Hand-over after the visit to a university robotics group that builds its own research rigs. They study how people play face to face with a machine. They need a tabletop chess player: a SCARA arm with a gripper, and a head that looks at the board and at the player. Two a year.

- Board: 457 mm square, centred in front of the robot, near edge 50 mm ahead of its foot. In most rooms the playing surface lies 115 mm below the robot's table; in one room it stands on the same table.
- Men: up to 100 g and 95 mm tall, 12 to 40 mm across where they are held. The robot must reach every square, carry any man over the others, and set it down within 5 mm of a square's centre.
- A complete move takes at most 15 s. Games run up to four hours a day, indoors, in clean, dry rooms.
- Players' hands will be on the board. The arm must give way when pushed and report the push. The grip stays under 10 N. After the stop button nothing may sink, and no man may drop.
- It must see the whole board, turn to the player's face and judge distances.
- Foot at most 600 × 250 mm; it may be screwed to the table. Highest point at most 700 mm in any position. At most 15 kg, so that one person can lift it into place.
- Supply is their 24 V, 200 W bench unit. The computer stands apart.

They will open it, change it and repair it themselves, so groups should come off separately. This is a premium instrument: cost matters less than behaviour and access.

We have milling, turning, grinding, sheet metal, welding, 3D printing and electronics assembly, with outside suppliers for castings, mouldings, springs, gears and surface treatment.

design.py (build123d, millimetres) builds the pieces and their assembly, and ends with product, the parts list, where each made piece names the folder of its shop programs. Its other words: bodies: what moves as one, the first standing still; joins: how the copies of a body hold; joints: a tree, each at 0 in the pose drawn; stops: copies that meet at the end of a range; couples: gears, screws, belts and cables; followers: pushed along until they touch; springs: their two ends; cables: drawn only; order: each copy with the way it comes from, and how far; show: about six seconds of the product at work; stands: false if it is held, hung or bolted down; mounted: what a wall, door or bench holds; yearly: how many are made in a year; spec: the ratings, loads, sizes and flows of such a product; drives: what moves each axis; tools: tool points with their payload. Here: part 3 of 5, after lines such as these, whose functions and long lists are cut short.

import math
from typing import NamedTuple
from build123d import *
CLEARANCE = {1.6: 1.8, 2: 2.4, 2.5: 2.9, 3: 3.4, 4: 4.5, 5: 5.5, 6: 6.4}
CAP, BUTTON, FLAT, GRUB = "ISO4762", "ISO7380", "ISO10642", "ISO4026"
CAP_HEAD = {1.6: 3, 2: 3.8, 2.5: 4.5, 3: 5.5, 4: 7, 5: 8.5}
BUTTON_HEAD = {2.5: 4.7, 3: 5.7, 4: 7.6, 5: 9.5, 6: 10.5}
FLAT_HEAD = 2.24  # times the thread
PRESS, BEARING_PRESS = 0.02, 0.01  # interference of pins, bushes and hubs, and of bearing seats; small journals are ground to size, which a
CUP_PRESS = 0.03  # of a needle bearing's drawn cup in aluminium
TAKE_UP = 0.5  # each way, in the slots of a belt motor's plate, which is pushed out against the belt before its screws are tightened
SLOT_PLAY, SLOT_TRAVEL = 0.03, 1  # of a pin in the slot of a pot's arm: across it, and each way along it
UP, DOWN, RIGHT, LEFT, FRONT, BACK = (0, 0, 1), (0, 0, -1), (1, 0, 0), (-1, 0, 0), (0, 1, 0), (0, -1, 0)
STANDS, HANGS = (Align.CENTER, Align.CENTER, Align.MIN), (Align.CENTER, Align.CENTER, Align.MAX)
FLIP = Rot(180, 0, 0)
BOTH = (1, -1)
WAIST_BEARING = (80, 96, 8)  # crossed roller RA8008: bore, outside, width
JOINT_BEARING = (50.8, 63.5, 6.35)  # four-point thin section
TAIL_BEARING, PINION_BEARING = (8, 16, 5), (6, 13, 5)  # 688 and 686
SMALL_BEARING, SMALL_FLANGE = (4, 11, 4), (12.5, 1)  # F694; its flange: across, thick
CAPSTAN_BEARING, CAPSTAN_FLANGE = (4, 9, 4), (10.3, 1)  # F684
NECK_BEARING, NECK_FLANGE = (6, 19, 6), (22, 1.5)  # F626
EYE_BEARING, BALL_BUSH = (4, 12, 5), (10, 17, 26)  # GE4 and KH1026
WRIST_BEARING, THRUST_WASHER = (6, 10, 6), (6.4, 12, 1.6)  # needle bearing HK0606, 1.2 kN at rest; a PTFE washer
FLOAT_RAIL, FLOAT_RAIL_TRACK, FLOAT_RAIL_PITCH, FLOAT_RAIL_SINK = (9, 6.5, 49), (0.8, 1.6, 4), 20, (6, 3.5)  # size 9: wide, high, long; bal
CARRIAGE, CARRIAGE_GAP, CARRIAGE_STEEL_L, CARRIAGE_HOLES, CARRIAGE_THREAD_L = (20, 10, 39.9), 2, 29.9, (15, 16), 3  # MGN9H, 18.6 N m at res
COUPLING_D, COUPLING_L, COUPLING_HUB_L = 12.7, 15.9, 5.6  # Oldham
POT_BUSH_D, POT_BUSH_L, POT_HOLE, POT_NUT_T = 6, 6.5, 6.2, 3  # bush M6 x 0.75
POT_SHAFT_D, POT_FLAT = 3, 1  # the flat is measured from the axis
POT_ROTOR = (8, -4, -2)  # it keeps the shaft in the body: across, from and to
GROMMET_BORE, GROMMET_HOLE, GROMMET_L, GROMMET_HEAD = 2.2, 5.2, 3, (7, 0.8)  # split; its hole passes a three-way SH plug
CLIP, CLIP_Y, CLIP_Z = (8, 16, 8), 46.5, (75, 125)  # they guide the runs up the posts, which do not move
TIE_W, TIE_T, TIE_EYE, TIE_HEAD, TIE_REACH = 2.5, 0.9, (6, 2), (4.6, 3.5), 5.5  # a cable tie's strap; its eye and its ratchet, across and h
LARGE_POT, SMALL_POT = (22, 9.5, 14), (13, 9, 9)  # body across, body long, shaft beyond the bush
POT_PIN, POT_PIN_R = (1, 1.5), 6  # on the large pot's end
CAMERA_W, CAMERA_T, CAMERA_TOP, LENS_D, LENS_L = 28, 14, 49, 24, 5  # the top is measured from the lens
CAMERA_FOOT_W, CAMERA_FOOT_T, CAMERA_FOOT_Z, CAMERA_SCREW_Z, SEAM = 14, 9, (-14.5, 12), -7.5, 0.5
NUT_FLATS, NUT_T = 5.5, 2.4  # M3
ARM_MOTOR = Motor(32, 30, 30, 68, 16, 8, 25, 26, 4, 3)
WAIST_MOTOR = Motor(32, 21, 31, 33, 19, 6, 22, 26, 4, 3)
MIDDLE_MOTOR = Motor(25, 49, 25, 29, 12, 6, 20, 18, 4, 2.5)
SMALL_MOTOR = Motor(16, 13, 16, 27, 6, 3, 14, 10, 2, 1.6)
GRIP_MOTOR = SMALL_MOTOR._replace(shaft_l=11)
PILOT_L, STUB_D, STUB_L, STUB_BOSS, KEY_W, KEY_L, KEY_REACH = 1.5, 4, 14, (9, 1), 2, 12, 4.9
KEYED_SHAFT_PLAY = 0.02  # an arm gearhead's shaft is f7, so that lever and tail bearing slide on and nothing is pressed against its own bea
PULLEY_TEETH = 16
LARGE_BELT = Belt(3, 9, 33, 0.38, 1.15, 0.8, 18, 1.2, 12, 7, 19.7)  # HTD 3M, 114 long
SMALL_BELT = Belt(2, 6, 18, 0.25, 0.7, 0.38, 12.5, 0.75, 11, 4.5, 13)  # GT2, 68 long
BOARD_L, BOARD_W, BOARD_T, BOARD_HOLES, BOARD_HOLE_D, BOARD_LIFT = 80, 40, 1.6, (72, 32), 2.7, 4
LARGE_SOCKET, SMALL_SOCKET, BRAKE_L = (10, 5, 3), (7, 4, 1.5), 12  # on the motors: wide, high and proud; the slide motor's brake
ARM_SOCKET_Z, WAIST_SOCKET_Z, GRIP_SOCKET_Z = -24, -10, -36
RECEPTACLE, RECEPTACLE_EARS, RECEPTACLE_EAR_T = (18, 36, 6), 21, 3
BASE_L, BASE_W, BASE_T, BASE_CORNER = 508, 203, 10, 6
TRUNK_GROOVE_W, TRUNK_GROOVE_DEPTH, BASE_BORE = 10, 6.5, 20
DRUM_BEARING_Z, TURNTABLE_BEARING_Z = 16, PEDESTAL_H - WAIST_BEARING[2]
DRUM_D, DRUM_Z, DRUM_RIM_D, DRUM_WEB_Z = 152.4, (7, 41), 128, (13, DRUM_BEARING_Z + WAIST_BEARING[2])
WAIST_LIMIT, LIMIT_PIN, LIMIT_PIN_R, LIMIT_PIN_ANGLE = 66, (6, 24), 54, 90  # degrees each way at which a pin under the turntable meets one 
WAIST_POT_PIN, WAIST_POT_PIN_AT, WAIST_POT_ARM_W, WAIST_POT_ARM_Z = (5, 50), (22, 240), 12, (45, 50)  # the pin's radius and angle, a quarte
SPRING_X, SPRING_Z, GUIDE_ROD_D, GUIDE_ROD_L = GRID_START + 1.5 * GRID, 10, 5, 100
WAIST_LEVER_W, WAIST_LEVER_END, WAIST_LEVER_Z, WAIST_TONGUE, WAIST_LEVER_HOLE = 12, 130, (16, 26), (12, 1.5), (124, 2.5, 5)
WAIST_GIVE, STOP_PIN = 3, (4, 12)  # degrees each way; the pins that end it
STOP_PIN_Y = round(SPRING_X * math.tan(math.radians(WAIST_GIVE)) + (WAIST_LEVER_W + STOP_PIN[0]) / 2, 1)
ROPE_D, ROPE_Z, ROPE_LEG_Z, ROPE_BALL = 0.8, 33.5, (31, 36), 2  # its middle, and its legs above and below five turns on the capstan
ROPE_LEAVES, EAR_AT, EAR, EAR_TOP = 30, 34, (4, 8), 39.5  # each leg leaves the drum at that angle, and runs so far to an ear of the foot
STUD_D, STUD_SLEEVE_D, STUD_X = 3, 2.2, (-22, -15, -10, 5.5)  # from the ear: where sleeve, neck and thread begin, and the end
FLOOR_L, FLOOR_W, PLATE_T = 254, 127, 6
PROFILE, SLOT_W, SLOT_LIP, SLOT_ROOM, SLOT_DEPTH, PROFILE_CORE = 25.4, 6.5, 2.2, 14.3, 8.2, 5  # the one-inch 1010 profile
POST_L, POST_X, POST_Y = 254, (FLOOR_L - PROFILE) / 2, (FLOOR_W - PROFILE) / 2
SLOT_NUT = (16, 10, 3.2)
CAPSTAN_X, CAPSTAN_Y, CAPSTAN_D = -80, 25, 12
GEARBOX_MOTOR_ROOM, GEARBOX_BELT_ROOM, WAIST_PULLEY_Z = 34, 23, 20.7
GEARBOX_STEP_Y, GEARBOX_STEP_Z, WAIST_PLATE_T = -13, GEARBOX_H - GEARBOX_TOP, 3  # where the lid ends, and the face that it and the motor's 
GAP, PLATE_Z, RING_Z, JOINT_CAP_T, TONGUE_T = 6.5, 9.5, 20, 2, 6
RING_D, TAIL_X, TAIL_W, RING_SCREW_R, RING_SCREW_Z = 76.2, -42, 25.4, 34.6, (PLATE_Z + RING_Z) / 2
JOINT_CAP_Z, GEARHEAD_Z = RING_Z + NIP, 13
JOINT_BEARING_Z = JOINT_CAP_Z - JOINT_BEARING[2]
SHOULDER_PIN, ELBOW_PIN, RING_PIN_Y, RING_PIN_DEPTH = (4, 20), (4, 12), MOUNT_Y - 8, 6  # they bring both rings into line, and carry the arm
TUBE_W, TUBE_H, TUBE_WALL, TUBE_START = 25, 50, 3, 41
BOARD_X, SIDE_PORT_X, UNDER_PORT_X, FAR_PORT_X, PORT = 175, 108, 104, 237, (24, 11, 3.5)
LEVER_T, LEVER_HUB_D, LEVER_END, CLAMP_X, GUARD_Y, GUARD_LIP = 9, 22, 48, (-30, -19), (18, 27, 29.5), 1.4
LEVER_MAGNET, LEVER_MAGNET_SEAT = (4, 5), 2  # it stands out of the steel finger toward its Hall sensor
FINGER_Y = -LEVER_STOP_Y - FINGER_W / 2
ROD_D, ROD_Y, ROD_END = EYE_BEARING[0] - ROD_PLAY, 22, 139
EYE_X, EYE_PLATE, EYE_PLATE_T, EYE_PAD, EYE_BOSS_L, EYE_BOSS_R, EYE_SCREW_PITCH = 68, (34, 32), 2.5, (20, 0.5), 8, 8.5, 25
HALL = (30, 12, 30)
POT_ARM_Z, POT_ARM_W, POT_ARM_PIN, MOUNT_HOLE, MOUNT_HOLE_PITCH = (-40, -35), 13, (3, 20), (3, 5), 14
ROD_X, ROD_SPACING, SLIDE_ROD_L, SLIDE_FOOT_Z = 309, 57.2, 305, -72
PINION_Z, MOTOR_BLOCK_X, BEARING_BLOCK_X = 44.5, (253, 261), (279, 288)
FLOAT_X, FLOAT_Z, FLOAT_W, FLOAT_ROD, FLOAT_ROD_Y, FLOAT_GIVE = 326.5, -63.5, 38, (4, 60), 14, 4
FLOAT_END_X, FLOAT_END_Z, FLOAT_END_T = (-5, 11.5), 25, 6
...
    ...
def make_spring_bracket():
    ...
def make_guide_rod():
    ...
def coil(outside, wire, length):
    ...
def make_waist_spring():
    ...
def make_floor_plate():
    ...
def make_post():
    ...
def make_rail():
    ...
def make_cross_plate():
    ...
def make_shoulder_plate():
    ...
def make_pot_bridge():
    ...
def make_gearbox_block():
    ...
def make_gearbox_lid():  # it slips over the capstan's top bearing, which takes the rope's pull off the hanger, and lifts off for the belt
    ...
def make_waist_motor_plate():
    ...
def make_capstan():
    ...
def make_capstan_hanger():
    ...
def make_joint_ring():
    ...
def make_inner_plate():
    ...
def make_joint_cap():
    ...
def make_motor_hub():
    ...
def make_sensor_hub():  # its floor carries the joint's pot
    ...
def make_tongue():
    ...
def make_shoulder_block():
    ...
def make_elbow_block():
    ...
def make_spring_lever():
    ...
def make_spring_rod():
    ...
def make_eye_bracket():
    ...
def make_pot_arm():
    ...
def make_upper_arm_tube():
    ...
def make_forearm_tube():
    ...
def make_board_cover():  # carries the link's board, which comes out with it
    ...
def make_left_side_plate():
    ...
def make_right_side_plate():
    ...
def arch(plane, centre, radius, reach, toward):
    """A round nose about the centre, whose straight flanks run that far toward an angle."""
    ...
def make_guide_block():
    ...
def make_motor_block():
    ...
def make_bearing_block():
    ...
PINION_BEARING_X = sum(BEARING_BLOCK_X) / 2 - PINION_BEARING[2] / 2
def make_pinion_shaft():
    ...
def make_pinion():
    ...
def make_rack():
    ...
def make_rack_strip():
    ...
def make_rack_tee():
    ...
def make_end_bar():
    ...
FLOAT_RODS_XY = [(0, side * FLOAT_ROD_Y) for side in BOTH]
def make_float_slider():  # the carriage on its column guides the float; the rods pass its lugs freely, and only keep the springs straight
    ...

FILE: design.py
def make_wrist_plate():
    with BuildPart() as plate:
        with BuildSketch(Plane.YZ.offset(FLOAT_END_X[1])):
            RectangleRounded(FLOAT_W, WRIST_PLATE_H, 2)
        extrude(amount=WRIST_PLATE_T)
        clearance(FLOAT_END_SCREWS.at(*AT_FLOAT_ENDS))
        clearance(WRIST_SCREWS.at(AT_WRIST))
        clearance(WRIST_BLOCK_SCREWS)
        for screw in (FLOAT_RAIL_SCREW, TIE_SCREW.at(AT_WRIST_TIE)):
            tapped(screw, screw.length + WRIST_PLATE_T)
        bore([AT_FLOAT_MAGNET * FLIP], MAGNET[0] + 0.1, MAGNET[1])
        bore([AT_WRIST * pin * FLIP for pin in AT_MODULE_PINS], WRIST_PIN[0] - PRESS, WRIST_PLATE_T)
    return plate.part


def module_block_features(length, seat, seat_depth, lead_in, reach=0):
    """Two cheeks on a web, with a bearing's seat in each; the seats begin that far outside the module's own faces."""
    extrude(arch(Plane.XY, (0, 0), MODULE_W / 2, -MODULE_BACK, 180), -length)
    block((MODULE_WEB, MODULE_W), about(MODULE_W), (MODULE_CHEEK - MODULE_L, -MODULE_CHEEK), Mode.SUBTRACT)
    bore([end * Pos(0, 0, reach) for end in MODULE_ENDS], seat, seat_depth, lead_in)
    tapped(MODULE_PLATE_SCREWS)
    for side in BOTH:  # spare holes
        bore(facing((0, side, 0), ((MODULE_BACK + MODULE_WEB) / 2, side * MODULE_W / 2, sum(MODULE_SCREW_Z) / 2)), 1.8, 2)


def make_module_block():
    with BuildPart() as bearings:
        module_block_features(MODULE_L, SMALL_BEARING[1] - BEARING_PRESS, MODULE_CHEEK, 0.2)
        tapped(PAN_SCREWS)
    return bearings.part


def make_wrist_block():  # the module's block for needle bearings, with a tail that takes the jaws' overhang to the rail
    with BuildPart() as bearings:
        Cylinder(SMALL_FLANGE[0] / 2, WRIST_BOSS_L, align=STANDS)
        block((MODULE_BACK, MODULE_WEB), about(MODULE_W), (WRIST_TAIL_Z, 0))
        module_block_features(MODULE_L + WRIST_BOSS_L, WRIST_BEARING[1] - CUP_PRESS, MODULE_CHEEK + WRIST_BOSS_L, 0.3, WRIST_BOSS_L)
        low, high = [WRIST_BLOCK_SCREWS._replace(places=[place]).seen_from(AT_WRIST) for place in WRIST_BLOCK_SCREWS.places]
        tapped(low)
        tapped(high, high.length + MODULE_WEB - MODULE_BACK)
        dowel_pair(AT_MODULE_PINS, WRIST_PIN[0], WRIST_PIN_DEPTH)
    return bearings.part


def make_module_plate():
    with BuildPart() as plate:
        with BuildSketch():
            SlotCenterPoint(Vector(MODULE_MOTOR_XY) / 2, (0, 0), SMALL_MOTOR.gear_d + 1)
            with Locations(((MODULE_BACK + 0.2) / 2, 0)):
                RectangleRounded(-MODULE_BACK - 0.2, MODULE_W + 1, 1)
            with Locations(MODULE_MOTOR_XY):
                Circle(SMALL_MOTOR.pilot_d / 2 + 0.05, mode=Mode.SUBTRACT)
        extrude(amount=MODULE_PLATE_T)
        slots([Pos(0, 0, MODULE_PLATE_T)], SMALL_FLANGE[0] + 0.5, MODULE_MOTOR_XY, MODULE_PLATE_T)
        slots(MODULE_PLATE_SCREWS.places, CLEARANCE[MODULE_PLATE_SCREWS.d], MODULE_MOTOR_XY, MODULE_PLATE_T)
        clearance(MODULE_MOTOR_SCREWS.at(AT_MODULE_MOTOR))
    return plate.part


FLATS_Z = (COUPLING_SCREW_Z[1], MODULE_PULLEY_Z + SMALL_BELT.hub_l / 2, OUTPUT_SCREW_Z)
MODULE_FLATS = [flat(SMALL_BEARING[0], about(MODULE_FLAT_L, z)) for z in sorted((*FLATS_Z, -MODULE_L / 2))]
WRIST_FLATS = [flat(WRIST_BEARING[0], about(MODULE_FLAT_L, z)) for z in FLATS_Z]


def shaft_features(d, end, flats):
    """Its flats clock the coupling, the pulley, the output and the tilt link, and their ends keep each from sliding off."""
    add(sleeve(0, d, MODULE_SHAFT_Z[0], end, edge=0.3))
    for room in flats:
        block(*room, Mode.SUBTRACT)


def make_module_shaft():
    with BuildPart() as shaft:
        shaft_features(SMALL_BEARING[0], MODULE_SHAFT_Z[1], MODULE_FLATS)
    return shaft.part


def make_wrist_shaft():  # the needles run on it
    with BuildPart() as shaft:
        shaft_features(WRIST_BEARING[0], WRIST_SHAFT_END, WRIST_FLATS)
    return shaft.part


def make_shaft_spacer():  # from each bearing's inner ring to the pulley or the coupling
    return sleeve(SMALL_BEARING[0] + 0.1, COLLAR_D + 0.3, SMALL_FLANGE[1], MODULE_PULLEY_Z, edge=0.1)


def make_pot_bracket():
    with BuildPart() as bracket:
        extrude(arch(Plane.XY.offset(POT_BRACKET_Z[0]), (0, 0), MODULE_W / 2, -MODULE_BACK, 180), POT_BRACKET_T)
        block((MODULE_BACK, MODULE_BACK + POT_BRACKET_T), about(MODULE_W), POT_BRACKET_Z)
        bore([Pos(0, 0, POT_BRACKET_Z[0]) * FLIP], POT_HOLE, POT_BRACKET_T)
        tapped(PAN_SCREWS, BEAM_WALL + POT_BRACKET_T)
    return bracket.part


def make_wrist_flange():
    top, pilot = FLANGE_Z - OUTPUT_Z, FLANGE_PILOT[0] - 0.2
    with BuildPart() as flange:
        revolve(section((0, -FLANGE_PILOT[1]), (pilot, -FLANGE_PILOT[1]), (pilot, 0), (FLANGE_D, 0), (FLANGE_D, FLANGE_T), (FLANGE_HUB_D, FLANGE_T), (FLANGE_HUB_D, top), (0, top)), Axis.Z)
        bore([Pos(0, 0, top)], WRIST_BEARING[0] + 0.02, top + FLANGE_PILOT[1], 0.3)
        clearance(FLANGE_SCREWS)
        grub_holes(FLANGE_GRUB, 1)
    return flange.part


# ================================================================ gripper
def make_gripper_disc():
    with BuildPart() as disc:
        Cylinder(FLANGE_D / 2, DISC_T, align=HANGS)
        Hole(FLANGE_PILOT[0] / 2)
        tapped(FLANGE_SCREWS, FLANGE_T + DISC_T)
        clearance(FRAME_SCREWS)
    return disc.part


def make_gripper_frame():
    foot = GRIP_MOTOR_Z - FRAME_FLOOR_T
    with BuildPart() as body:
        block(about(FRAME_T), about(FRAME_W), (foot, -DISC_T))
        with BuildSketch(Plane.YZ):
            with Locations((0, GRIP_MOTOR_Z)):
                RectangleRounded(FRAME_WINDOW_W, FRAME_WINDOW_TOP - GRIP_MOTOR_Z, 1.6, align=(Align.CENTER, Align.MIN))
        extrude(amount=FRAME_T / 2, both=True, mode=Mode.SUBTRACT)
        extrude(arch(Plane.XY.offset(foot), (0, 0), GRIP_MOTOR.pilot_d / 2 + 0.05, FRAME_T, 0), FRAME_FLOOR_T, mode=Mode.SUBTRACT)  # the motor slides in from the side
        bore(facing(RIGHT, (FRAME_T / 2, 0, JAW_SPRING_Z)), JAW_SPRING_D + 1, FRAME_T)
        bore(facing(FRONT, *[(side * PIVOT_X, FRAME_W / 2, PIVOT_Z) for side in BOTH]), PIVOT_PIN[0] - PRESS, FRAME_W, 0.3)
        with BuildSketch(Plane.XZ.offset(-FRAME_W / 2)):
            with Locations((0, GRIP_MOTOR_Z - GRIP_SOCKET_Z)):
                RectangleRounded(*GRIP_PORT)
        extrude(amount=FRAME_W / 2, mode=Mode.SUBTRACT)
        bore([AT_FRAME_PIN], CAM_PIN[0] - PRESS, CAM_PIN[1] - CAM_PIN_PROUD + 1)
        clearance(GRIP_MOTOR_SCREWS.at(AT_GRIP_MOTOR))
        tapped(FRAME_SCREWS)
        tapped(TIE_SCREW.at(AT_GRIP_TIE))
    return body.part


def pronged_jaw(side):
    """A jaw with its prong on that side. Above the shoulder it is no wider than its hook, so that no finger fits between the jaws beside the frame."""
    inner, (tip, throat, outside), (foot, top), shoulder = JAW_GAP / 2, HOOK_Y, JAW_Z, FORK_Z - JAW_SHOULDER_H
    thick = (inner, inner + JAW_T)
    with BuildPart() as jaw:
        block(thick, about(2 * outside), (shoulder, top))
        block(thick, (0, side * JAW_W / 2), (shoulder, FORK_Z))
        block(thick, (side * FORK_W / 2, side * JAW_W / 2), (foot, FORK_Z))
        extrude(arch(Plane.XZ, (PIVOT_X, PIVOT_Z), LUG_R, inner - PIVOT_X, 0), LUG_W / 2, both=True)
        bore(facing(FRONT, (PIVOT_X, LUG_W / 2, PIVOT_Z)), PIVOT_PIN[0] + 0.08, LUG_W)
        bore(facing(LEFT, (inner, 0, JAW_SPRING_Z)), JAW_SPRING_D + 0.8, JAW_SPRING_SEAT)
        hook = rounded_outline(Plane.XY.offset(FORK_Z), (inner, throat), (inner, outside), (HOOK_END_X, outside, 4), (HOOK_END_X, tip, 1), (HOOK_FACE_X[0], tip), (HOOK_FACE_X[1], throat, 1.2))
        extrude(hook, HOOK_T)  # it reaches behind a drive pin, so that the cam shuts the jaws as well as opens them, and both stand equally far from the middle
    return jaw.part


def make_right_jaw():
    return pronged_jaw(1)


def make_left_jaw():  # it stands turned by half a turn, so that its prong faces the right one's
    return pronged_jaw(-1)


JAW_SPRING_L = JAW_GAP + 2 * JAW_SPRING_SEAT


def make_jaw_spring():
    return coil(JAW_SPRING_D, JAW_SPRING_WIRE, JAW_SPRING_L)


def make_cam():  # its flanks and drive pins are greased
    with BuildPart() as cam:
        with BuildSketch():
            SlotOverall(CAM_L, CAM_W, 90)
        extrude(amount=CAM_T)
        bore([Pos(0, 0, CAM_T)], GRIP_MOTOR.shaft_d + 0.02, CAM_T, 0.3)
        bore([Pos(0, side * DRIVE_PIN_R, 0) * FLIP for side in BOTH], DRIVE_PIN[0] - PRESS, CAM_T, 0.3)
        bore([AT_CAM_PIN], CAM_PIN[0] - PRESS, CAM_T)
        grub_holes(CAM_GRUB, 1)
    return cam.part


# ================================================================ neck and head
def make_neck_fork():
    inner, outer = FORK_X
    with BuildPart() as fork:
        extrude(arch(Plane.YZ, (0, 0), FORK_R, -FORK_BACK, 180), outer, both=True)
        block(about(2 * inner), (FORK_BACK + FORK_BASE_T, FORK_R), about(2 * FORK_R), Mode.SUBTRACT)
        bore(facing(RIGHT, (outer, 0, 0)), NECK_BEARING[1] - BEARING_PRESS, 2 * outer)
        tapped(FORK_SCREWS, PLATE_T + FORK_BASE_T)
        tapped(NECK_PLATE_SCREWS)
        bore(facing(UP, *[(side * (inner + outer) / 2, FORK_BACK / 2, FORK_R) for side in BOTH]), 2.5, 3)  # spare holes
    return fork.part


def make_neck_motor_plate():
    (wide, low), back, (y, z), (dy, dz) = NECK_PLATE_FOOT, FORK_BACK + TAKE_UP, NECK_MOTOR_YZ, polar(FORK_R, -20)
    with BuildPart() as plate:
        with BuildSketch(Plane.YZ.offset(-FORK_X[1])) as outline:
            Polygon((back, low), (back + wide, low), (back + wide, 0), (y + dy, z + dz), (back, z), align=None)
            fillet(outline.vertices().group_by(Axis.Y)[0], 3)
            with Locations(NECK_MOTOR_YZ):
                Circle(FORK_R)
                Circle(MIDDLE_MOTOR.pilot_d / 2 + 0.1, mode=Mode.SUBTRACT)
        extrude(amount=-NECK_PLATE_T)
        slots(NECK_PLATE_SCREWS.places, CLEARANCE[NECK_PLATE_SCREWS.d], (0, *NECK_MOTOR_YZ), NECK_PLATE_T)
        clearance(NECK_MOTOR_SCREWS.at(AT_NECK_MOTOR))
    return plate.part


def make_neck_pot_bracket():
    thick, high = NECK_POT_FOOT
    with BuildPart() as bracket:
        block(NECK_POT_FOOT_X, (FORK_BACK, FORK_BACK + thick), about(high))
        bore(facing(LEFT, (NECK_POT_FOOT_X[0], *NECK_POT_PIN_YZ)), NECK_POT_PIN[0] - PRESS, NECK_POT_PIN[1] - POT_BRACKET_T, 0.3)
        tapped(NECK_POT_SCREWS, PLATE_T + thick)
    return bracket.part


def make_neck_pot_arm():  # the neck's shaft carries the pot; the slot lies along the belt's pull, so that the shaft bends without loading the pot or turning it
    with BuildPart() as arm:
        extrude(arch(Plane.YZ.offset(NECK_POT_X), (0, 0), NECK_POT_FOOT[1] / 2, -FORK_BACK - SLOT_TRAVEL, 180), POT_BRACKET_T)
        bore(facing(LEFT, (NECK_POT_X, 0, 0)), POT_HOLE, POT_BRACKET_T)
        slots(facing(LEFT, (NECK_POT_X, *NECK_POT_PIN_YZ)), NECK_POT_PIN[0] + SLOT_PLAY, (0, *NECK_MOTOR_YZ), POT_BRACKET_T, SLOT_TRAVEL)
    return arm.part


NECK_FLAT = flat(NECK_BEARING[0], (NECK_PULLEY_X - LARGE_BELT.hub_l, NECK_PULLEY_X))[::-1]


def make_neck_shaft():
    with BuildPart() as shaft:
        with Locations(Plane.YZ):
            add(sleeve(0, NECK_BEARING[0], *NECK_SHAFT_X, edge=0.3))
        bore(facing(LEFT, (NECK_SHAFT_X[0], 0, 0)), POT_SHAFT_D + 0.03, LARGE_POT[2] - 1)
        bore([Pos(0, 0, NECK_BEARING[0] / 2)], NECK_PIN[0] - PRESS, NECK_BEARING[0])
        grub_holes(NECK_POT_GRUB, POT_FLAT)
        block(*NECK_FLAT, Mode.SUBTRACT)
    return shaft.part


def make_neck_hub():
    reach, rear = FORK_X[0] - NECK_FLANGE[1], BEAM_FRONT - BEAM_T - 0.3
    with BuildPart() as hub:
        block(about(NECK_HUB_W), (NECK_HUB_BACK, rear), about(NECK_PIN[1]))
        block(about(BEAM_W - 2 * BEAM_WALL - 0.2), (rear, BEAM_FRONT - BEAM_WALL), about(NECK_PIN[1]))
        with BuildSketch(Plane.YZ):  # bosses that bear on the inner rings
            Circle(4.5)
            with Locations((rear, 0)):
                Rectangle(5, 10, align=(Align.MIN, Align.CENTER), mode=Mode.SUBTRACT)
        extrude(amount=reach, both=True)
        bore(facing(RIGHT, (reach, 0, 0)), NECK_BEARING[0] + 0.02, 2 * reach)
        bore([Pos(0, 0, NECK_PIN[1] / 2)], NECK_PIN[0] - PRESS, NECK_PIN[1])
        tapped(BEAM_SCREWS)
    return hub.part


def make_neck_beam():
    with BuildPart() as beam:
        block(about(BEAM_W), (BEAM_FRONT - BEAM_T, BEAM_FRONT), BEAM_Z)
        block(about(BEAM_W - 2 * BEAM_WALL), (BEAM_FRONT - BEAM_T, BEAM_FRONT - BEAM_WALL), BEAM_Z, Mode.SUBTRACT)
        clearance(BEAM_SCREWS)
        clearance(PAN_SCREWS.at(AT_PAN))
        tapped(TIE_SCREW.at(*AT_BEAM_TIES))
    return beam.part


def make_pan_link():
    with BuildPart() as link:
        extrude(arch(Plane.XZ, (0, TILT_Z), LINK_R, TILT_Z - OUTPUT_Z, -90), LINK_W / 2, both=True)
        block(about(2 * LINK_R), about(LINK_BOSS[0]), (OUTPUT_Z, LINK_BOSS[1]))
        bore(facing(DOWN, (0, 0, OUTPUT_Z)), SMALL_BEARING[0] + 0.02, MODULE_SHAFT_Z[1] - OUTPUT_Z + 1, 0.3)
        bore(facing(FRONT, (0, LINK_W / 2, TILT_Z)), SMALL_BEARING[0] + 0.02, LINK_W, 0.3)
        grub_holes(LINK_GRUBS, 1)
    return link.part


def make_camera_bar():
    (rear, front), floor = HEAD_Y, -MODULE_BACK
    with BuildPart() as bar:
        extrude(rounded_outline(Plane.XY.offset(floor), (-HEAD_W / 2, rear), (HEAD_W / 2, rear), (HEAD_W / 2, front, 6), (-HEAD_W / 2, front, 6)), HEAD_T)
        block(about(HEAD_W), (rear, rear + HEAD_T), (floor, HEAD_WALL_Z))
        for side in BOTH:  # a stepped tab behind each camera
            left, right = about(HEAD_W - EYE_SPACING, side * EYE_SPACING / 2)
            block((left, right), (rear, rear + HEAD_T), (floor, HEAD_TAB_Z[0]))
            block((side * EYE_SPACING / 2, right), (rear, rear + HEAD_T), (floor, HEAD_TAB_Z[1]))
        fillet(bar.edges().filter_by(Axis.Y).filter_by(lambda e: e.center().Z == HEAD_WALL_Z or e.center().Z == HEAD_TAB_Z[0] and abs(e.center().X) == EYE_SPACING / 2),
               2.2)  # the cutter's radius
        clearance(EYE_CAMERA_SCREW.at(*AT_EYES))
        clearance(TILT_SCREWS.at(AT_TILT))
        tapped(TIE_SCREW.at(AT_HEAD_TIE))
    return bar.part


def make_camera_strap():
    with BuildPart() as strap:
        with BuildSketch(Plane.XZ.offset(CAMERA_FOOT_T)):
            with Locations((0, CAMERA_FOOT_Z[0] + STRAP_L / 2 + 1)):
                RectangleRounded(CAMERA_FOOT_W, STRAP_L, 4)
        extrude(amount=STRAP_T)
        clearance(CHEST_CAMERA_SCREW)
        clearance(STRAP_SCREWS)
    return strap.part


def make_axis_board():
    with BuildPart() as board:
        with BuildSketch():
            RectangleRounded(BOARD_L, BOARD_W, 2)
            with Locations(*BOARD_XY):
                Circle(BOARD_HOLE_D / 2, mode=Mode.SUBTRACT)
        extrude(amount=BOARD_T)
    return board.part


# ================================================================ bought parts
def make_screw(standard, d, length):
    tip = [(0, -length), (0.76 * d, -length), (d, 0.12 * d - length)]
    with BuildPart() as screw:
        if standard == CAP:
            head, top = [(d, 0), (CAP_HEAD[d], 0), (CAP_HEAD[d], 0.9 * d), (CAP_HEAD[d] - 0.2 * d, d)], d
        elif standard == BUTTON:
            head, top = [(d, 0), (BUTTON_HEAD[d], 0), (BUTTON_HEAD[d], 0.1 * d), (0.85 * BUTTON_HEAD[d], 0.33 * d), (0.45 * BUTTON_HEAD[d], 0.55 * d)], 0.55 * d
        else:
            head, top = [(d, -0.62 * d), (FLAT_HEAD * d, 0)] if standard == FLAT else [(d, 0)], 0
        revolve(section(*tip, *head, (0, top), edge=0), Axis.Z)
        with BuildSketch(Plane.XY.offset(top)):
            RegularPolygon({CAP: 0.4, GRUB: 0.25}.get(standard, 0.31) * d, 6, major_radius=False)
        extrude(amount=-0.4 * d, mode=Mode.SUBTRACT)
    return screw.part


def make_dowel(d, length):
    return sleeve(0, d, 0, length, edge=0.1 * d)


def make_magnet(d, length):
    return sleeve(0, d, 0, length, edge=0.15)


def make_nut(d, flats, thick):
    with BuildPart() as nut:
        with BuildSketch():
            RegularPolygon(flats / 2, 6, major_radius=False)
            Circle(d / 2, mode=Mode.SUBTRACT)
        extrude(amount=thick)
    return nut.part


def make_slot_nut():
    with BuildPart() as nut:
        Box(*SLOT_NUT, align=HANGS)
        Hole(CROSS_SCREWS.d / 2)
    return nut.part


def make_inner_ring(bearing, flange=None):
    inside, outside, width = bearing
    top = flange[1] if flange else width
    return sleeve(inside, inside + 0.32 * (outside - inside), top - width, top, edge=0.25)


def make_outer_ring(bearing, flange=None):
    """It stands on z = 0; a flanged one has its flange's underside there."""
    inside, outside, width = bearing
    shield = inside + 0.32 * (outside - inside) + 0.1
    with BuildPart() as ring:
        if flange:
            revolve(section((shield, flange[1] - width), (outside, flange[1] - width), (outside, 0), (flange[0], 0), flange, (shield, flange[1]), edge=0.25), Axis.Z)
        else:
            revolve(section((shield, 0), (outside, 0), (outside, width), (shield, width), edge=0.3), Axis.Z)
        top = flange[1] if flange else width
        for z in (top - width, top - 0.2):  # the shields lie below the rings' faces
            with Locations((0, 0, z)):
                Cylinder((outside - 0.3 * (outside - inside)) / 2, 0.2, align=STANDS, mode=Mode.SUBTRACT)
    return ring.part

def make_gear_motor(motor, socket_z=None, socket=LARGE_SOCKET, brake=False):
    """Gearhead, motor and encoder behind the face at z = 0; the lead's socket is on the +x side, or on the end."""
    seam, end, hole = -motor.gear_l, -motor.gear_l - motor.can_l, motor.shaft_d + 0.1
    with BuildPart() as case:
        revolve(section((0, end), (motor.can_d, end), (motor.can_d, seam - 0.5), (motor.can_d - 1.5, seam - 0.5), (motor.can_d - 1.5, seam), (motor.gear_d, seam), (motor.gear_d, 0),
                        (motor.pilot_d - 0.04, 0), (motor.pilot_d - 0.04, PILOT_L), (hole, PILOT_L), (hole, -6), (0, -6), edge=0.3), Axis.Z)
        bore(bolt_circle(motor.circle / 2, 0, motor.count), motor.thread, 2.3 * motor.thread)
        if socket_z:
            block((0, motor.gear_d / 2 + socket[2]), about(socket[0]), about(socket[1], socket_z))
        else:
            block((2, 2 + SMALL_SOCKET[1]), about(SMALL_SOCKET[0]), (end - SMALL_SOCKET[2], end))
        if brake:  # it lies on the motor's end, with a socket of its own
            add(sleeve(motor.can_d - 2 * SEAM, motor.can_d + 1, *about(SEAM, end + BRAKE_L), edge=0), mode=Mode.SUBTRACT)
            block((-2 - SMALL_SOCKET[1], -2), about(SMALL_SOCKET[1]), (end - SMALL_SOCKET[2], end))
    return case.part


def make_motor_stub():
    boss, high = STUB_BOSS
    with BuildPart() as stub:
        revolve(section((0, 0), (boss, 0), (boss, high), (STUB_D, high), (STUB_D, STUB_L), (0, STUB_L), edge=0.3), Axis.Z)
    return stub.part


def make_motor_shaft(motor, key=False):
    d = motor.shaft_d - KEYED_SHAFT_PLAY if key else motor.shaft_d
    with BuildPart() as shaft:
        revolve(section((0, -6), (d, -6), (d, motor.shaft_l), (0, motor.shaft_l), edge=0.3), Axis.Z)
        if key:
            block((0, KEY_REACH), about(KEY_W), about(KEY_L, GEARHEAD_Z))
        else:
            block(*flat(motor.shaft_d, (2 * PILOT_L, motor.shaft_l)), Mode.SUBTRACT)
    return shaft.part


def make_pot(pot):
    d, length, _ = pot
    with BuildPart() as case:
        revolve(section((0, -length), (d, -length), (d, 0), (POT_BUSH_D, 0), (POT_BUSH_D, POT_BUSH_L), (POT_SHAFT_D + 0.1, POT_BUSH_L), (POT_SHAFT_D + 0.1, -4), (0, -4)), Axis.Z)
        bore([Pos(0, 0, POT_ROTOR[2] + 0.05)], POT_ROTOR[0] + 0.5, POT_ROTOR[2] - POT_ROTOR[1] + 0.1)
        for y in (-2.5, 0, 2.5):  # the tags that its lead comes soldered to
            block((d / 2 - 1, d / 2 + 2), about(1.2, y), about(0.6, 2 - length))
        if pot == LARGE_POT:
            with Locations(*bolt_circle(POT_PIN_R, -length, 3, way=DOWN)):
                Cylinder(POT_PIN[0] / 2, POT_PIN[1], align=STANDS)
    return case.part


def make_pot_shaft(pot):
    with BuildPart() as shaft:
        add(sleeve(0, POT_SHAFT_D, POT_ROTOR[1], POT_BUSH_L + pot[2], edge=0.3))
        add(sleeve(0, *POT_ROTOR, edge=0))
        block((POT_FLAT, POT_SHAFT_D), about(POT_SHAFT_D), (POT_BUSH_L + 0.3, POT_BUSH_L + pot[2]), Mode.SUBTRACT)
    return shaft.part


def make_grommet():
    body = GROMMET_HOLE + 0.3  # squeezed in its hole
    with BuildPart() as grommet:
        revolve(section((GROMMET_BORE, -GROMMET_L), (body, -GROMMET_L), (body, 0), (GROMMET_HEAD[0], 0), GROMMET_HEAD, (GROMMET_BORE, GROMMET_HEAD[1])), Axis.Z)
    return grommet.part


def make_port_grommet():
    with BuildPart() as grommet:
        for grow, depth, mode in ((0.15, -TUBE_WALL, Mode.ADD), (1.5, GROMMET_HEAD[1], Mode.ADD), (-1, TUBE_WALL, Mode.SUBTRACT)):  # squeezed body, flange, opening
            with BuildSketch():
                RectangleRounded(PORT[0] + 2 * grow, PORT[1] + 2 * grow, PORT[2] + grow)
            extrude(amount=depth, both=mode == Mode.SUBTRACT, mode=mode)
    return grommet.part


def make_cable_clip():
    """It is stuck on at z = 0, and the cables run along x."""
    length, width, height = CLIP
    with BuildPart() as clip:
        Box(length, width, height, align=STANDS)
        block(about(length), about(width - 2), (1, height - 1), Mode.SUBTRACT)
        block(about(length), about(1.2), (height - 1, height), Mode.SUBTRACT)
    return clip.part


def make_cable_tie(name):
    """It is drawn tight round its leads, with its tail cut off."""
    leads, (eye_d, eye_t), (head_w, head_h) = TIES[name][0], TIE_EYE, TIE_HEAD

    def loop(grow):
        with BuildSketch(Plane.YZ) as outline:
            for lead, centre in leads.items():
                with Locations(centre):
                    Circle(LEADS[lead] / 2 + grow)
            if len(leads) > 1:
                make_hull()
        return outline.sketch

    inside, outside = loop(0), loop(TIE_T - 0.02)
    with BuildPart() as tie:
        extrude(arch(Plane.XY, (0, 0), eye_d / 2, TIE_REACH - TIE_T, 90), eye_t)
        block(about(head_w), (eye_d / 2, min(y for y, _ in leads.values())), (0, head_h))
        extrude(outside, TIE_W / 2, both=True)
        extrude(inside, eye_d, both=True, mode=Mode.SUBTRACT)
        clearance(TIE_SCREW, eye_t)
    return tie.part


def make_coupling(shaft_d, grub):
    low, high = COUPLING_Z
    with BuildPart() as coupling:
        add(sleeve(0, COUPLING_D, low, high, edge=0.2))
        for z in (low + COUPLING_HUB_L - SEAM, high - COUPLING_HUB_L + SEAM):
            add(sleeve(COUPLING_D - SEAM, COUPLING_D + 1, *about(SEAM, z), edge=0), mode=Mode.SUBTRACT)
        bore([Pos(0, 0, high)], shaft_d + 0.03, COUPLING_HUB_L + 0.3, 0.2)
        bore([Pos(0, 0, low) * FLIP], POT_SHAFT_D + 0.03, COUPLING_HUB_L + 0.3, 0.2)
        grub_holes(grub, 1)
        grub_holes(POT_GRUB, POT_FLAT)
    return coupling.part


def float_rail_section(play=0):
    (wide, high, _), (deep, track, level) = FLOAT_RAIL, FLOAT_RAIL_TRACK
    with BuildSketch(Plane.YZ) as outline:
        Rectangle(wide + 2 * play, high + play, align=(Align.CENTER, Align.MIN))
        with Locations(*[(side * (wide / 2 + play), level) for side in BOTH]):
            Rectangle(2 * deep, track - 2 * play, mode=Mode.SUBTRACT)
    return outline.sketch


def make_float_rail():
    """It lies on z = 0, along x."""
    with BuildPart() as rail:
        extrude(float_rail_section(), FLOAT_RAIL[2] / 2, both=True)
        with Locations(*[(k * FLOAT_RAIL_PITCH, 0, FLOAT_RAIL[1]) for k in (-1, 0, 1)]):
            CounterBoreHole(CLEARANCE[FLOAT_RAIL_SCREW.d] / 2, FLOAT_RAIL_SINK[0] / 2, FLOAT_RAIL_SINK[1])
    return rail.part


CARRIAGE_THREADS = [Pos(z, y, CARRIAGE[1]) for y, z in CARRIAGE_YZ]


def make_float_carriage():
    wide, high, length = CARRIAGE
    with BuildPart() as carriage:
        block(about(CARRIAGE_STEEL_L), about(wide), (CARRIAGE_GAP, high))
        block(about(length), about(wide - 2 * SEAM), (CARRIAGE_GAP, high - SEAM))
        extrude(float_rail_section(0.05), length / 2, both=True, mode=Mode.SUBTRACT)
        bore(CARRIAGE_THREADS, CARRIAGE_SCREWS.d, CARRIAGE_THREAD_L)
    return carriage.part


def make_float_sensor():
    thick, wide = FLOAT_SENSOR
    with BuildPart() as sensor:
        block((SLIDER_X[1], SLIDER_X[1] + thick), (-SLIDER_W / 2, wide - SLIDER_W / 2), about(SLIDER_LUG_H))
        clearance(FLOAT_SENSOR_SCREWS)
    return sensor.part


def pitch_radius(belt):
    return PULLEY_TEETH * belt.pitch / (2 * math.pi)


def make_pulley(belt, shaft_d, grub):
    tips, low, high = pitch_radius(belt) - belt.land, belt.hub_l + belt.flange_t, belt.length - belt.flange_t
    with BuildPart() as pulley:
        revolve(section((shaft_d, 0), (belt.hub_d, 0), (belt.hub_d, belt.hub_l), (belt.flange_d, belt.hub_l), (belt.flange_d, low), (2 * tips, low), (2 * tips, high), (belt.flange_d, high),
                        (belt.flange_d, belt.length), (shaft_d, belt.length), edge=0.25), Axis.Z)
        with BuildSketch(Plane.XY.offset(low)):
            with PolarLocations(tips, PULLEY_TEETH, 180 / PULLEY_TEETH):
                Rectangle(2.1 * belt.tooth, 0.56 * belt.pitch)
        extrude(amount=high - low, mode=Mode.SUBTRACT)
        grub_holes(grub)
    return pulley.part


def make_belt(belt, turn=0):
    """An endless toothed belt round two equal pulleys, the first at the origin, that are turned by that angle."""
    radius, run, first = pitch_radius(belt), belt.centres, 0.5 - turn * PULLEY_TEETH / 360
    loop = 2 * run + 2 * math.pi * radius

    def point(s, r):  # s along the pitch line, r from the pulleys' centres
        turned, s = divmod(s, loop / 2)
        x, y = (s, r) if s < run else (run + r * math.sin((s - run) / radius), r * math.cos((s - run) / radius))
        return (run - x, -y) if turned else (x, y)

    land = radius - belt.land + 0.03
    tooth = [(-0.27, land), (-0.17, land - belt.tooth), (0.17, land - belt.tooth), (0.27, land)]
    with BuildPart() as band:
        with BuildSketch(Plane.XY.offset((belt.hub_l + belt.length) / 2)):
            with Locations((run / 2, 0)):
                SlotCenterToCenter(run, 2 * (radius + belt.back))
            Polygon(*[point((k + first + u) * belt.pitch, r) for k in range(round(loop / belt.pitch)) for u, r in tooth][::-1], align=None, mode=Mode.SUBTRACT)
        extrude(amount=belt.width / 2, both=True)
    return band.part


def make_waist_rope():
    low, high = ROPE_LEG_Z[0] - ROPE_D / 2, ROPE_LEG_Z[1] + ROPE_D / 2
    crossing = Vector(CAPSTAN_X, CAPSTAN_Y).normalized() * (DRUM_D / 2 + ROPE_D)
    with BuildPart() as rope:
        with Locations((CAPSTAN_X, CAPSTAN_Y)):
            add(sleeve(CAPSTAN_D, CAPSTAN_D + 2 * ROPE_D, low, high, edge=0))
        for z in ROPE_LEG_Z:
            add(sleeve(DRUM_D, DRUM_D + 2 * ROPE_D, *about(ROPE_D, z), edge=0))
            with Locations(crossing + (0, 0, z)):
                Cylinder(ROPE_D / 2, ROPE_D)
    return rope.part


def make_rope_stud():  # crimped onto the rope's end with hand pliers, once the rope lies round capstan and drum
    tail, swage, start, end = STUD_X
    with BuildPart() as stud:
        revolve(section((0, tail), (ROPE_D, tail), (ROPE_D, swage), (STUD_SLEEVE_D, swage), (STUD_SLEEVE_D, start), (STUD_D, start), (STUD_D, end), (0, end), edge=0.2), Axis.Z)
    return stud.part


def make_camera():
    """It looks along +y; the origin is behind the lens, on the housing's back."""
    with BuildPart() as camera:
        extrude(arch(Plane.XZ, (0, 0), CAMERA_W / 2, CAMERA_TOP, 90), -CAMERA_T)
        fillet(camera.edges().group_by(Axis.Z)[-1].filter_by(Axis.Y), 2.5)
        chamfer(camera.faces().sort_by(Axis.Y)[-1].edges(), 1.5)
        with BuildSketch(Plane.XZ.offset(-CAMERA_T / 2)) as seam:  # between the housing's halves
            for inset, mode in ((-SEAM, Mode.ADD), (SEAM, Mode.SUBTRACT)):
                add(arch(Plane.XY, (0, 0), CAMERA_W / 2 - inset, CAMERA_TOP - inset, 90), mode=mode)
        extrude(seam.sketch, SEAM, mode=Mode.SUBTRACT)
        with Locations(frame((0, CAMERA_T, 0), RIGHT, FRONT)):
            add(sleeve(0, LENS_D, -1, LENS_L, edge=1.5))
        bore(facing(FRONT, (0, CAMERA_T + LENS_L, 0)), LENS_D - 8, 0.6)
        block(about(CAMERA_FOOT_W), (-CAMERA_FOOT_T, 1), CAMERA_FOOT_Z)
        block(about(6), (-2.5, 0), about(3, CAMERA_TOP - 6))
        bore(facing(BACK, (0, -CAMERA_FOOT_T, CAMERA_SCREW_Z)), EYE_CAMERA_SCREW.d, 7)
    return camera.part


def make_hall_sensor():
    with BuildPart() as sensor:
        block(about(HALL[0], EYE_X), (-TUBE_W / 2 - HALL[1], -TUBE_W / 2), about(HALL[2]))
        fillet(sensor.edges().filter_by(Axis.Y), 2)
        clearance(HALL_SCREWS)
    return sensor.part


def make_receptacle():
    top = TRUNK_GROOVE_DEPTH - BASE_T
    with BuildPart() as shell:
        block(about(RECEPTACLE[0], RECEPTACLE_X), about(RECEPTACLE[1]), (top - RECEPTACLE[2], top))
        block(about(8, RECEPTACLE_X), about(2 * RECEPTACLE_EARS + 7), (top - RECEPTACLE_EAR_T, top))
        block((RECEPTACLE_X, BASE_L / 2), about(RECEPTACLE[1] - 3), about(RECEPTACLE[2] - 2, top - RECEPTACLE[2] / 2), Mode.SUBTRACT)
        block((RECEPTACLE_X, BASE_L / 2), about(2, 9), (top - 2, top), Mode.ADD)  # the key
        clearance(RECEPTACLE_SCREWS)
    return shell.part


# ================================================================ every screw in its place
JOINT_HALVES = [joint * half for joint in JOINTS for half in HALVES]
LINK_HALVES = [link * half for link in LINKS for half in HALVES]
ARM_MOTORS = [joint * place for joint, place in zip(JOINTS, AT_ARM_MOTORS)]
BARS = [FOREARM * place for place in AT_BARS]
WRIST_PINS = [*[BARS[1] * pin for pin in AT_SLIDER_PINS], *[WRIST * pin for pin in AT_MODULE_PINS]]
FLOAT_SEATS = [FLOAT * half * Pos(x, y, SLIDER_LUG_H / 2) for half in HALVES for x, y in FLOAT_RODS_XY]
SCREWS = {
    "Receptacle screw": RECEPTACLE_SCREWS.at(WAIST),
    "Pedestal screw": PEDESTAL_SCREWS.at(WAIST),
    "Tab screw": TAB_SCREWS.at(WAIST),
    "Pedestal cap screw": PEDESTAL_CAP_SCREWS.at(WAIST),
    "Retainer screw": RETAINER_SCREWS.at(WAIST),
    "Drum flange screw": DRUM_FLANGE_SCREWS.at(*AT_DRUM_FLANGES).at(WAIST),
    "Foot screw": FOOT_SCREWS.at(WAIST),
    "Waist lever screw": WAIST_LEVER_SCREW.at(WAIST),
    "Bracket screw": BRACKET_SCREWS.at(*AT_BRACKETS).at(WAIST),
    "Bracket set screw": BRACKET_GRUB.at(*AT_BRACKETS).at(WAIST),
    "Turntable screw": TURNTABLE_SCREWS.at(TORSO),
    "Bridge screw": BRIDGE_SCREWS.at(TORSO),
    "Post screw": POST_SCREWS.at(TORSO),
    "Cross plate screw": CROSS_SCREWS.at(TORSO),
    "Shoulder plate screw": SHOULDER_PLATE_SCREWS.at(TORSO),
    "Gearbox screw": GEARBOX_SCREWS.at(CAPSTAN),
    "Waist motor plate screw": WAIST_PLATE_SCREWS.at(CAPSTAN),
    "Hanger screw": HANGER_SCREWS.at(CAPSTAN),
    "Waist motor screw": WAIST_MOTOR_SCREWS.at(CAPSTAN * AT_WAIST_MOTOR),
    "Torso board screw": TORSO_BOARD_SCREWS.at(BOARDS[0]),
    "Arm board screw": ARM_BOARD_SCREWS.at(*BOARDS[1:]),
    "Cover screw": COVER_SCREWS.at(*LINKS),
    "Joint cap screw": JOINT_CAP_SCREWS.at(*JOINT_HALVES),
    "Inner plate screw": INNER_PLATE_SCREWS.at(*JOINT_HALVES),
    "Arm motor screw": ARM_MOTOR_SCREWS.at(*JOINTS),
    "Ring screw": RING_SCREWS.at(*JOINTS),
    "Hub screw": HUB_SCREWS.at(*LINK_HALVES),
    "Tongue screw": TONGUE_SCREWS.at(*LINK_HALVES),
    "Eye screw": EYE_SCREWS.at(*LINKS),
    "Hall sensor screw": HALL_SCREWS.at(*LINKS),
    "Plug screw": PLUG_SCREWS.at(*HALVES).at(UPPER_ARM),
    "Pot arm set screw": POT_ARM_GRUB.at(*JOINTS),
    "Waist pot set screw": WAIST_POT_GRUB.at(WAIST),
    "Lever set screw": LEVER_GRUB.at(*LINKS),
    "Side plate screw": SIDE_SCREWS._replace(places=SIDE_SCREWS.places + RIGHT_SIDE_SCREWS.places).at(FOREARM),
    "Guide screw": GUIDE_SCREWS.at(*AT_GUIDES).at(FOREARM),
    "Slide motor screw": SLIDE_MOTOR_SCREWS.at(FOREARM * AT_SLIDE_MOTOR),
    "Sleeve set screw": SLEEVE_GRUB.at(FOREARM * AT_PINION),
    "Pinion set screw": PINION_GRUB.at(FOREARM * AT_PINION),
    "Clamp screw": CLAMP_SCREWS.at(*BARS),
    "Tee screw": TEE_SCREWS.at(*BARS),
    "Stop screw": STOP_SCREW.at(FOREARM),
    "Rack screw": RACK_SCREWS.at(FOREARM),
    "Strip screw": STRIP_SCREWS.at(FOREARM),
    "Slider screw": SLIDER_SCREWS.at(BARS[1]),
    "Float end screw": FLOAT_END_SCREWS.at(*AT_FLOAT_ENDS).at(FLOAT),
    "Carriage screw": CARRIAGE_SCREWS.at(FLOAT),
    "Float sensor screw": FLOAT_SENSOR_SCREWS.at(FLOAT),
    "Float rail screw": FLOAT_RAIL_SCREW.at(FLOAT),
    "Wrist block screw": WRIST_BLOCK_SCREWS.at(FLOAT),
    "Wrist module screw": WRIST_SCREWS.at(WRIST),
    "Pan module screw": PAN_SCREWS.at(PAN),
    "Tilt module screw": TILT_SCREWS.at(TILT),
    "Module plate screw": MODULE_PLATE_SCREWS.at(*MODULES),
    "Module motor screw": MODULE_MOTOR_SCREWS.at(*SMALL_MOTORS),
    "Grip motor screw": GRIP_MOTOR_SCREWS.at(GRIPPER * AT_GRIP_MOTOR),
    "Coupling set screw": SHAFT_GRUB._replace(places=WRIST_SHAFT_GRUB.at(COUPLINGS[0]).places + SHAFT_GRUB.at(*COUPLINGS[1:]).places),
    "Pot set screw": POT_GRUB.at(*COUPLINGS),
    "Large pulley set screw": LARGE_PULLEY_GRUB.at(*LARGE_PULLEYS),
    "Wrist pulley set screw": WRIST_PULLEY_GRUB.at(SHAFT_PULLEYS[0]),
    "Shaft pulley set screw": SHAFT_PULLEY_GRUB.at(*SHAFT_PULLEYS[1:]),
    "Motor pulley set screw": MOTOR_PULLEY_GRUB.at(*MOTOR_PULLEYS),
    "Flange set screw": FLANGE_GRUB.at(GRIPPER),
    "Flange screw": FLANGE_SCREWS.at(GRIPPER),
    "Frame screw": FRAME_SCREWS.at(GRIPPER),
    "Cam set screw": CAM_GRUB.at(CAM),
    "Fork screw": FORK_SCREWS.at(PIVOT),
    "Neck pot screw": NECK_POT_SCREWS.at(PIVOT),
    "Neck plate screw": NECK_PLATE_SCREWS.at(PIVOT),
    "Neck motor screw": NECK_MOTOR_SCREWS.at(PIVOT * AT_NECK_MOTOR),
    "Beam screw": BEAM_SCREWS.at(NECK),
    "Neck shaft set screw": NECK_POT_GRUB.at(NECK),
    "Link set screw": LINK_GRUBS.at(PAN),
    "Head camera screw": EYE_CAMERA_SCREW.at(*CAMERAS[:2]),
    "Chest camera screw": CHEST_CAMERA_SCREW.at(CAMERAS[2]),
    "Strap screw": STRAP_SCREWS.at(CAMERAS[2]),
    "Tie screw": TIE_SCREW.at(*[place for _, _, place in TIE_COPIES]),
}
SLOT_NUTS = [Location(Plane((place * Pos(0, 0, -PLATE_T - SLOT_LIP)).position, x_dir=UP, z_dir=Plane(place).z_dir))
             for name in ("Cross plate screw", "Shoulder plate screw") for place in SCREWS[name].places]


def placed(piece, *places):
    return [place * piece for place in places]


def screws(name):
    standard, d, length, places = SCREWS[name]
    return placed(make_screw(standard, d, length), *places)


def ties(name):
    return placed(make_cable_tie(name), *[place for _, place in TIES[name][1]])


if __name__ == "__main__":
    assembly = Compound(children=[
        WAIST * make_base_plate(),  # Base plate-1
        WAIST * make_receptacle(),  # Receptacle-1
        WAIST * make_pedestal(),  # Pedestal-1
        WAIST * make_key_tab(),  # Key tab-1
        WAIST * make_bearing_spacer(),  # Bearing spacer-1
        WAIST * make_pedestal_cap(),  # Pedestal cap-1
        WAIST * make_waist_pot_arm(),  # Waist pot arm-1

        WAIST * AT_WAIST_POT_PIN * Pos(0, 0, 0.5 - WAIST_POT_PIN[1]) * make_dowel(*WAIST_POT_PIN),  # Waist pot pin-1
        *placed(make_inner_ring(WAIST_BEARING), *[WAIST * Pos(0, 0, z) for z in (DRUM_BEARING_Z, TURNTABLE_BEARING_Z)]),  # Waist bearing inner ring
        *placed(make_outer_ring(WAIST_BEARING), *[WAIST * Pos(0, 0, z) for z in (DRUM_BEARING_Z, TURNTABLE_BEARING_Z)]),  # Waist bearing outer ring
        WAIST * make_drum(),  # Drum-1
        *placed(make_drum_flange(), *[WAIST * place for place in AT_DRUM_FLANGES]),  # Drum flange
        WAIST * make_retainer(),  # Retainer-1
        WAIST * make_lever_foot(),  # Lever foot-1
        WAIST * make_waist_lever(),  # Waist lever-1
        *placed(make_spring_bracket(), *[WAIST * place for place in AT_BRACKETS]),  # Spring bracket
        WAIST * frame((SPRING_X, 0, SPRING_Z), RIGHT, FRONT) * make_guide_rod(),  # Guide rod-1
        *placed(make_waist_spring(), *[WAIST * place * frame((0, WAIST_LEVER_W / 2, SPRING_Z), RIGHT, FRONT) for place in AT_BRACKETS]),  # Waist spring
        *placed(make_dowel(*STOP_PIN), *[WAIST * Pos(SPRING_X, side * STOP_PIN_Y, 4.5 - STOP_PIN[1]) for side in BOTH]),  # Stop pin
        WAIST * make_turntable(),  # Turntable-1
        *placed(make_dowel(*LIMIT_PIN), *[WAIST * pin for pin in (*AT_DRUM_PINS, AT_TURNTABLE_PIN)]),  # Limit pin
        WAIST * make_waist_rope(),  # Waist rope-1
        *placed(make_rope_stud(), *[WAIST * stud for stud in AT_STUDS]),  # Rope stud
        *placed(make_nut(STUD_D, NUT_FLATS, NUT_T), *[WAIST * stud * half * Pos(0, 0, EAR[0] / 2) for stud in AT_STUDS for half in HALVES]),  # Rope nut
        TORSO * make_floor_plate(),  # Floor plate-1
        *placed(make_rail(), *[TORSO * Pos(0, side * POST_Y, PROFILE / 2) for side in BOTH]),  # Rail
        *placed(make_post(), *[TORSO * Pos(x, y, PROFILE) for x, y in POSTS_XY]),  # Post
        *placed(make_slot_nut(), *SLOT_NUTS),  # Slot nut
        TORSO * make_cross_plate(),  # Cross plate-1
        TORSO * make_shoulder_plate(),  # Shoulder plate-1
        TORSO * make_pot_bridge(),  # Pot bridge-1
        CAPSTAN * make_gearbox_block(),  # Gearbox block-1
        CAPSTAN * make_gearbox_lid(),  # Gearbox lid-1
        CAPSTAN * make_waist_motor_plate(),  # Waist motor plate-1
        CAPSTAN * Rot(0, 0, 90 - BELT_PHASE) * make_capstan(),  # Capstan-1
        CAPSTAN * make_capstan_hanger(),  # Capstan hanger-1
        *placed(make_inner_ring(CAPSTAN_BEARING, CAPSTAN_FLANGE), *CAPSTAN_BEARINGS),  # Capstan bearing inner ring
        *placed(make_outer_ring(CAPSTAN_BEARING, CAPSTAN_FLANGE), *CAPSTAN_BEARINGS),  # Capstan bearing outer ring
        CAPSTAN * AT_WAIST_MOTOR * make_gear_motor(WAIST_MOTOR, WAIST_SOCKET_Z),  # Waist motor-1
        LARGE_PULLEYS[1] * Pos(0, 0, WAIST_PULLEY_Z - GEARBOX_STEP_Z - WAIST_PLATE_T) * make_motor_shaft(WAIST_MOTOR),  # Waist motor shaft-1
        *placed(make_pulley(LARGE_BELT, MIDDLE_MOTOR.shaft_d, LARGE_PULLEY_GRUB), *LARGE_PULLEYS),  # Large pulley
        *placed(make_belt(LARGE_BELT, BELT_PHASE), *LARGE_BELTS),  # Large belt
        *placed(make_inner_ring(NECK_BEARING, NECK_FLANGE), *NECK_BEARINGS),  # Flanged bearing inner ring
        *placed(make_outer_ring(NECK_BEARING, NECK_FLANGE), *NECK_BEARINGS),  # Flanged bearing outer ring
        *placed(make_pot(LARGE_POT), *LARGE_POTS),  # Large pot
        *placed(make_pot_shaft(LARGE_POT), *LARGE_POT_SHAFTS),  # Large pot shaft
        *placed(make_nut(POT_BUSH_D, 10, POT_NUT_T), *[pot * Pos(0, 0, POT_BRACKET_T) for pot in LARGE_POTS + SMALL_POTS]),  # Pot nut
        *placed(make_axis_board(), *BOARDS),  # Axis board
        *placed(sleeve(ARM_BOARD_SCREWS.d, 5, -BOARD_LIFT, 0, edge=0.2), *[board * Pos(x, y, 0) for board in BOARDS for x, y in BOARD_XY]),  # Board spacer
        SHOULDER * make_shoulder_block(),  # Shoulder block-1
        ELBOW * make_elbow_block(),  # Elbow block-1
        *placed(make_dowel(*SHOULDER_PIN), *[SHOULDER * pin for pin in AT_RING_PINS]),  # Shoulder pin
        *placed(make_dowel(*ELBOW_PIN), *[ELBOW * pin for pin in AT_RING_PINS]),  # Elbow pin
        *placed(make_joint_ring(), *[joint * Pos(0, 0, side * RING_SCREW_Z) for joint in JOINTS for side in BOTH]),  # Joint ring
        *placed(make_inner_plate(), *JOINT_HALVES),  # Inner plate
        *placed(make_joint_cap(), *JOINT_HALVES),  # Joint cap
        *placed(make_inner_ring(JOINT_BEARING), *[half * Pos(0, 0, JOINT_BEARING_Z) for half in JOINT_HALVES]),  # Joint bearing inner ring
        *placed(make_outer_ring(JOINT_BEARING), *[half * Pos(0, 0, JOINT_BEARING_Z) for half in JOINT_HALVES]),  # Joint bearing outer ring
        *placed(make_inner_ring(TAIL_BEARING), *[half * Pos(0, 0, GAP + 0.5) for half in JOINT_HALVES[1::2]]),  # Tail bearing inner ring
        *placed(make_outer_ring(TAIL_BEARING), *[half * Pos(0, 0, GAP + 0.5) for half in JOINT_HALVES[1::2]]),  # Tail bearing outer ring
        *placed(make_gear_motor(ARM_MOTOR, ARM_SOCKET_Z), *ARM_MOTORS),  # Arm motor
        *placed(make_motor_stub(), *[joint * Pos(0, 0, GEARHEAD_Z + ARM_MOTOR.gear_l + ARM_MOTOR.can_l) for joint in JOINTS]),  # Arm motor stub
        *placed(make_motor_shaft(ARM_MOTOR, key=True), *[link * AT_ARM_SHAFT for link in LINKS]),  # Arm motor shaft
        *placed(make_motor_hub(), *LINK_HALVES[::2]),  # Motor hub
        *placed(make_sensor_hub(), *LINK_HALVES[1::2]),  # Sensor hub
        *placed(make_tongue(), *LINK_HALVES),  # Tongue
        *placed(make_spring_lever(), *LINKS),  # Spring lever
        *placed(make_spring_rod(), *[link * frame((0, ROD_Y, 0), FRONT, RIGHT) for link in LINKS]),  # Spring rod
        *placed(make_eye_bracket(), *LINKS),  # Eye bracket
        *placed(sleeve(EYE_BEARING[0], EYE_BEARING[1], *about(EYE_BEARING[2]), edge=0.3), *[link * frame((EYE_X, ROD_Y, 0), FRONT, RIGHT) for link in LINKS]),  # Eye bearing
        *placed(make_magnet(*LEVER_MAGNET), *[link * frame((LEVER_END - LEVER_MAGNET_SEAT, FINGER_Y, 0), FRONT, RIGHT) for link in LINKS]),  # Lever magnet
        FLOAT * AT_FLOAT_MAGNET * make_magnet(*MAGNET),  # Magnet-1
        *placed(make_hall_sensor(), *LINKS),  # Hall sensor
        *placed(make_pot_arm(), *JOINTS),  # Pot arm
        *placed(make_dowel(*POT_ARM_PIN), *[joint * AT_POT_ARM_PIN for joint in JOINTS]),  # Pot arm pin
        UPPER_ARM * make_upper_arm_tube(),  # Upper arm tube-1
        FOREARM * make_forearm_tube(),  # Forearm tube-1
        *placed(make_board_cover(), *LINKS),  # Board cover
        *placed(make_port_grommet(), *PORT_GROMMETS),  # Port grommet
        *placed(make_cable_clip(), *CLIPS),  # Cable clip
        *ties("Trunk tie"),  # Trunk tie
        *ties("Floor tie"),  # Floor tie
        *ties("Bus tie"),  # Bus tie
        *ties("Shoulder tie"),  # Shoulder tie
        *ties("Slide tie"),  # Slide tie
        *ties("Wrist tie"),  # Wrist tie
        *ties("Grip tie"),  # Grip tie
        *ties("Neck tie"),  # Neck tie
        *ties("Head tie"),  # Head tie
        FOREARM * make_left_side_plate(),  # Left side plate-1
        FOREARM * make_right_side_plate(),  # Right side plate-1
        *placed(make_guide_block(), *[FOREARM * place for place in AT_GUIDES]),  # Guide block
        *placed(sleeve(BALL_BUSH[0] + 0.02, BALL_BUSH[1], 0, BALL_BUSH[2]), *[FOREARM * place for place in AT_GUIDES]),  # Ball bush
        FOREARM * make_motor_block(),  # Motor block-1
        FOREARM * make_bearing_block(),  # Bearing block-1
        FOREARM * AT_SLIDE_MOTOR * make_gear_motor(MIDDLE_MOTOR, brake=True),  # Slide motor-1
        FOREARM * AT_PINION * Pos(0, 0, MOTOR_BLOCK_X[0]) * make_motor_shaft(MIDDLE_MOTOR),  # Slide motor shaft-1
        FOREARM * AT_PINION * Pos(0, 0, PINION_BEARING_X) * make_inner_ring(PINION_BEARING),  # Pinion bearing inner ring-1
        FOREARM * AT_PINION * Pos(0, 0, PINION_BEARING_X) * make_outer_ring(PINION_BEARING),  # Pinion bearing outer ring-1
        FOREARM * AT_PINION * make_pinion_shaft(),  # Pinion shaft-1
        FOREARM * AT_PINION * make_pinion(),  # Pinion-1
        FOREARM * make_rack(),  # Rack-1
        FOREARM * make_rack_strip(),  # Rack strip-1
        *placed(make_rack_tee(), *[FOREARM * place for place in AT_TEES]),  # Rack tee
        BARS[0] * make_end_bar(),  # Top bar-1
        BARS[1] * make_end_bar(),  # Bottom bar-1
        *placed(sleeve(0, BALL_BUSH[0], 0, SLIDE_ROD_L), *[FOREARM * Pos(ROD_X, side * ROD_SPACING / 2, SLIDE_FOOT_Z) for side in BOTH]),  # Slide rod
        FLOAT * make_float_slider(),  # Float slider-1
        *placed(make_dowel(*WRIST_PIN), *[pin * Pos(0, 0, -WRIST_PIN[1] / 2) for pin in WRIST_PINS]),  # Wrist pin
        FLOAT * AT_FLOAT_RAIL * make_float_rail(),  # Float rail-1
        FLOAT * AT_FLOAT_RAIL * make_float_carriage(),  # Float carriage-1
        FLOAT * make_float_sensor(),  # Float sensor-1
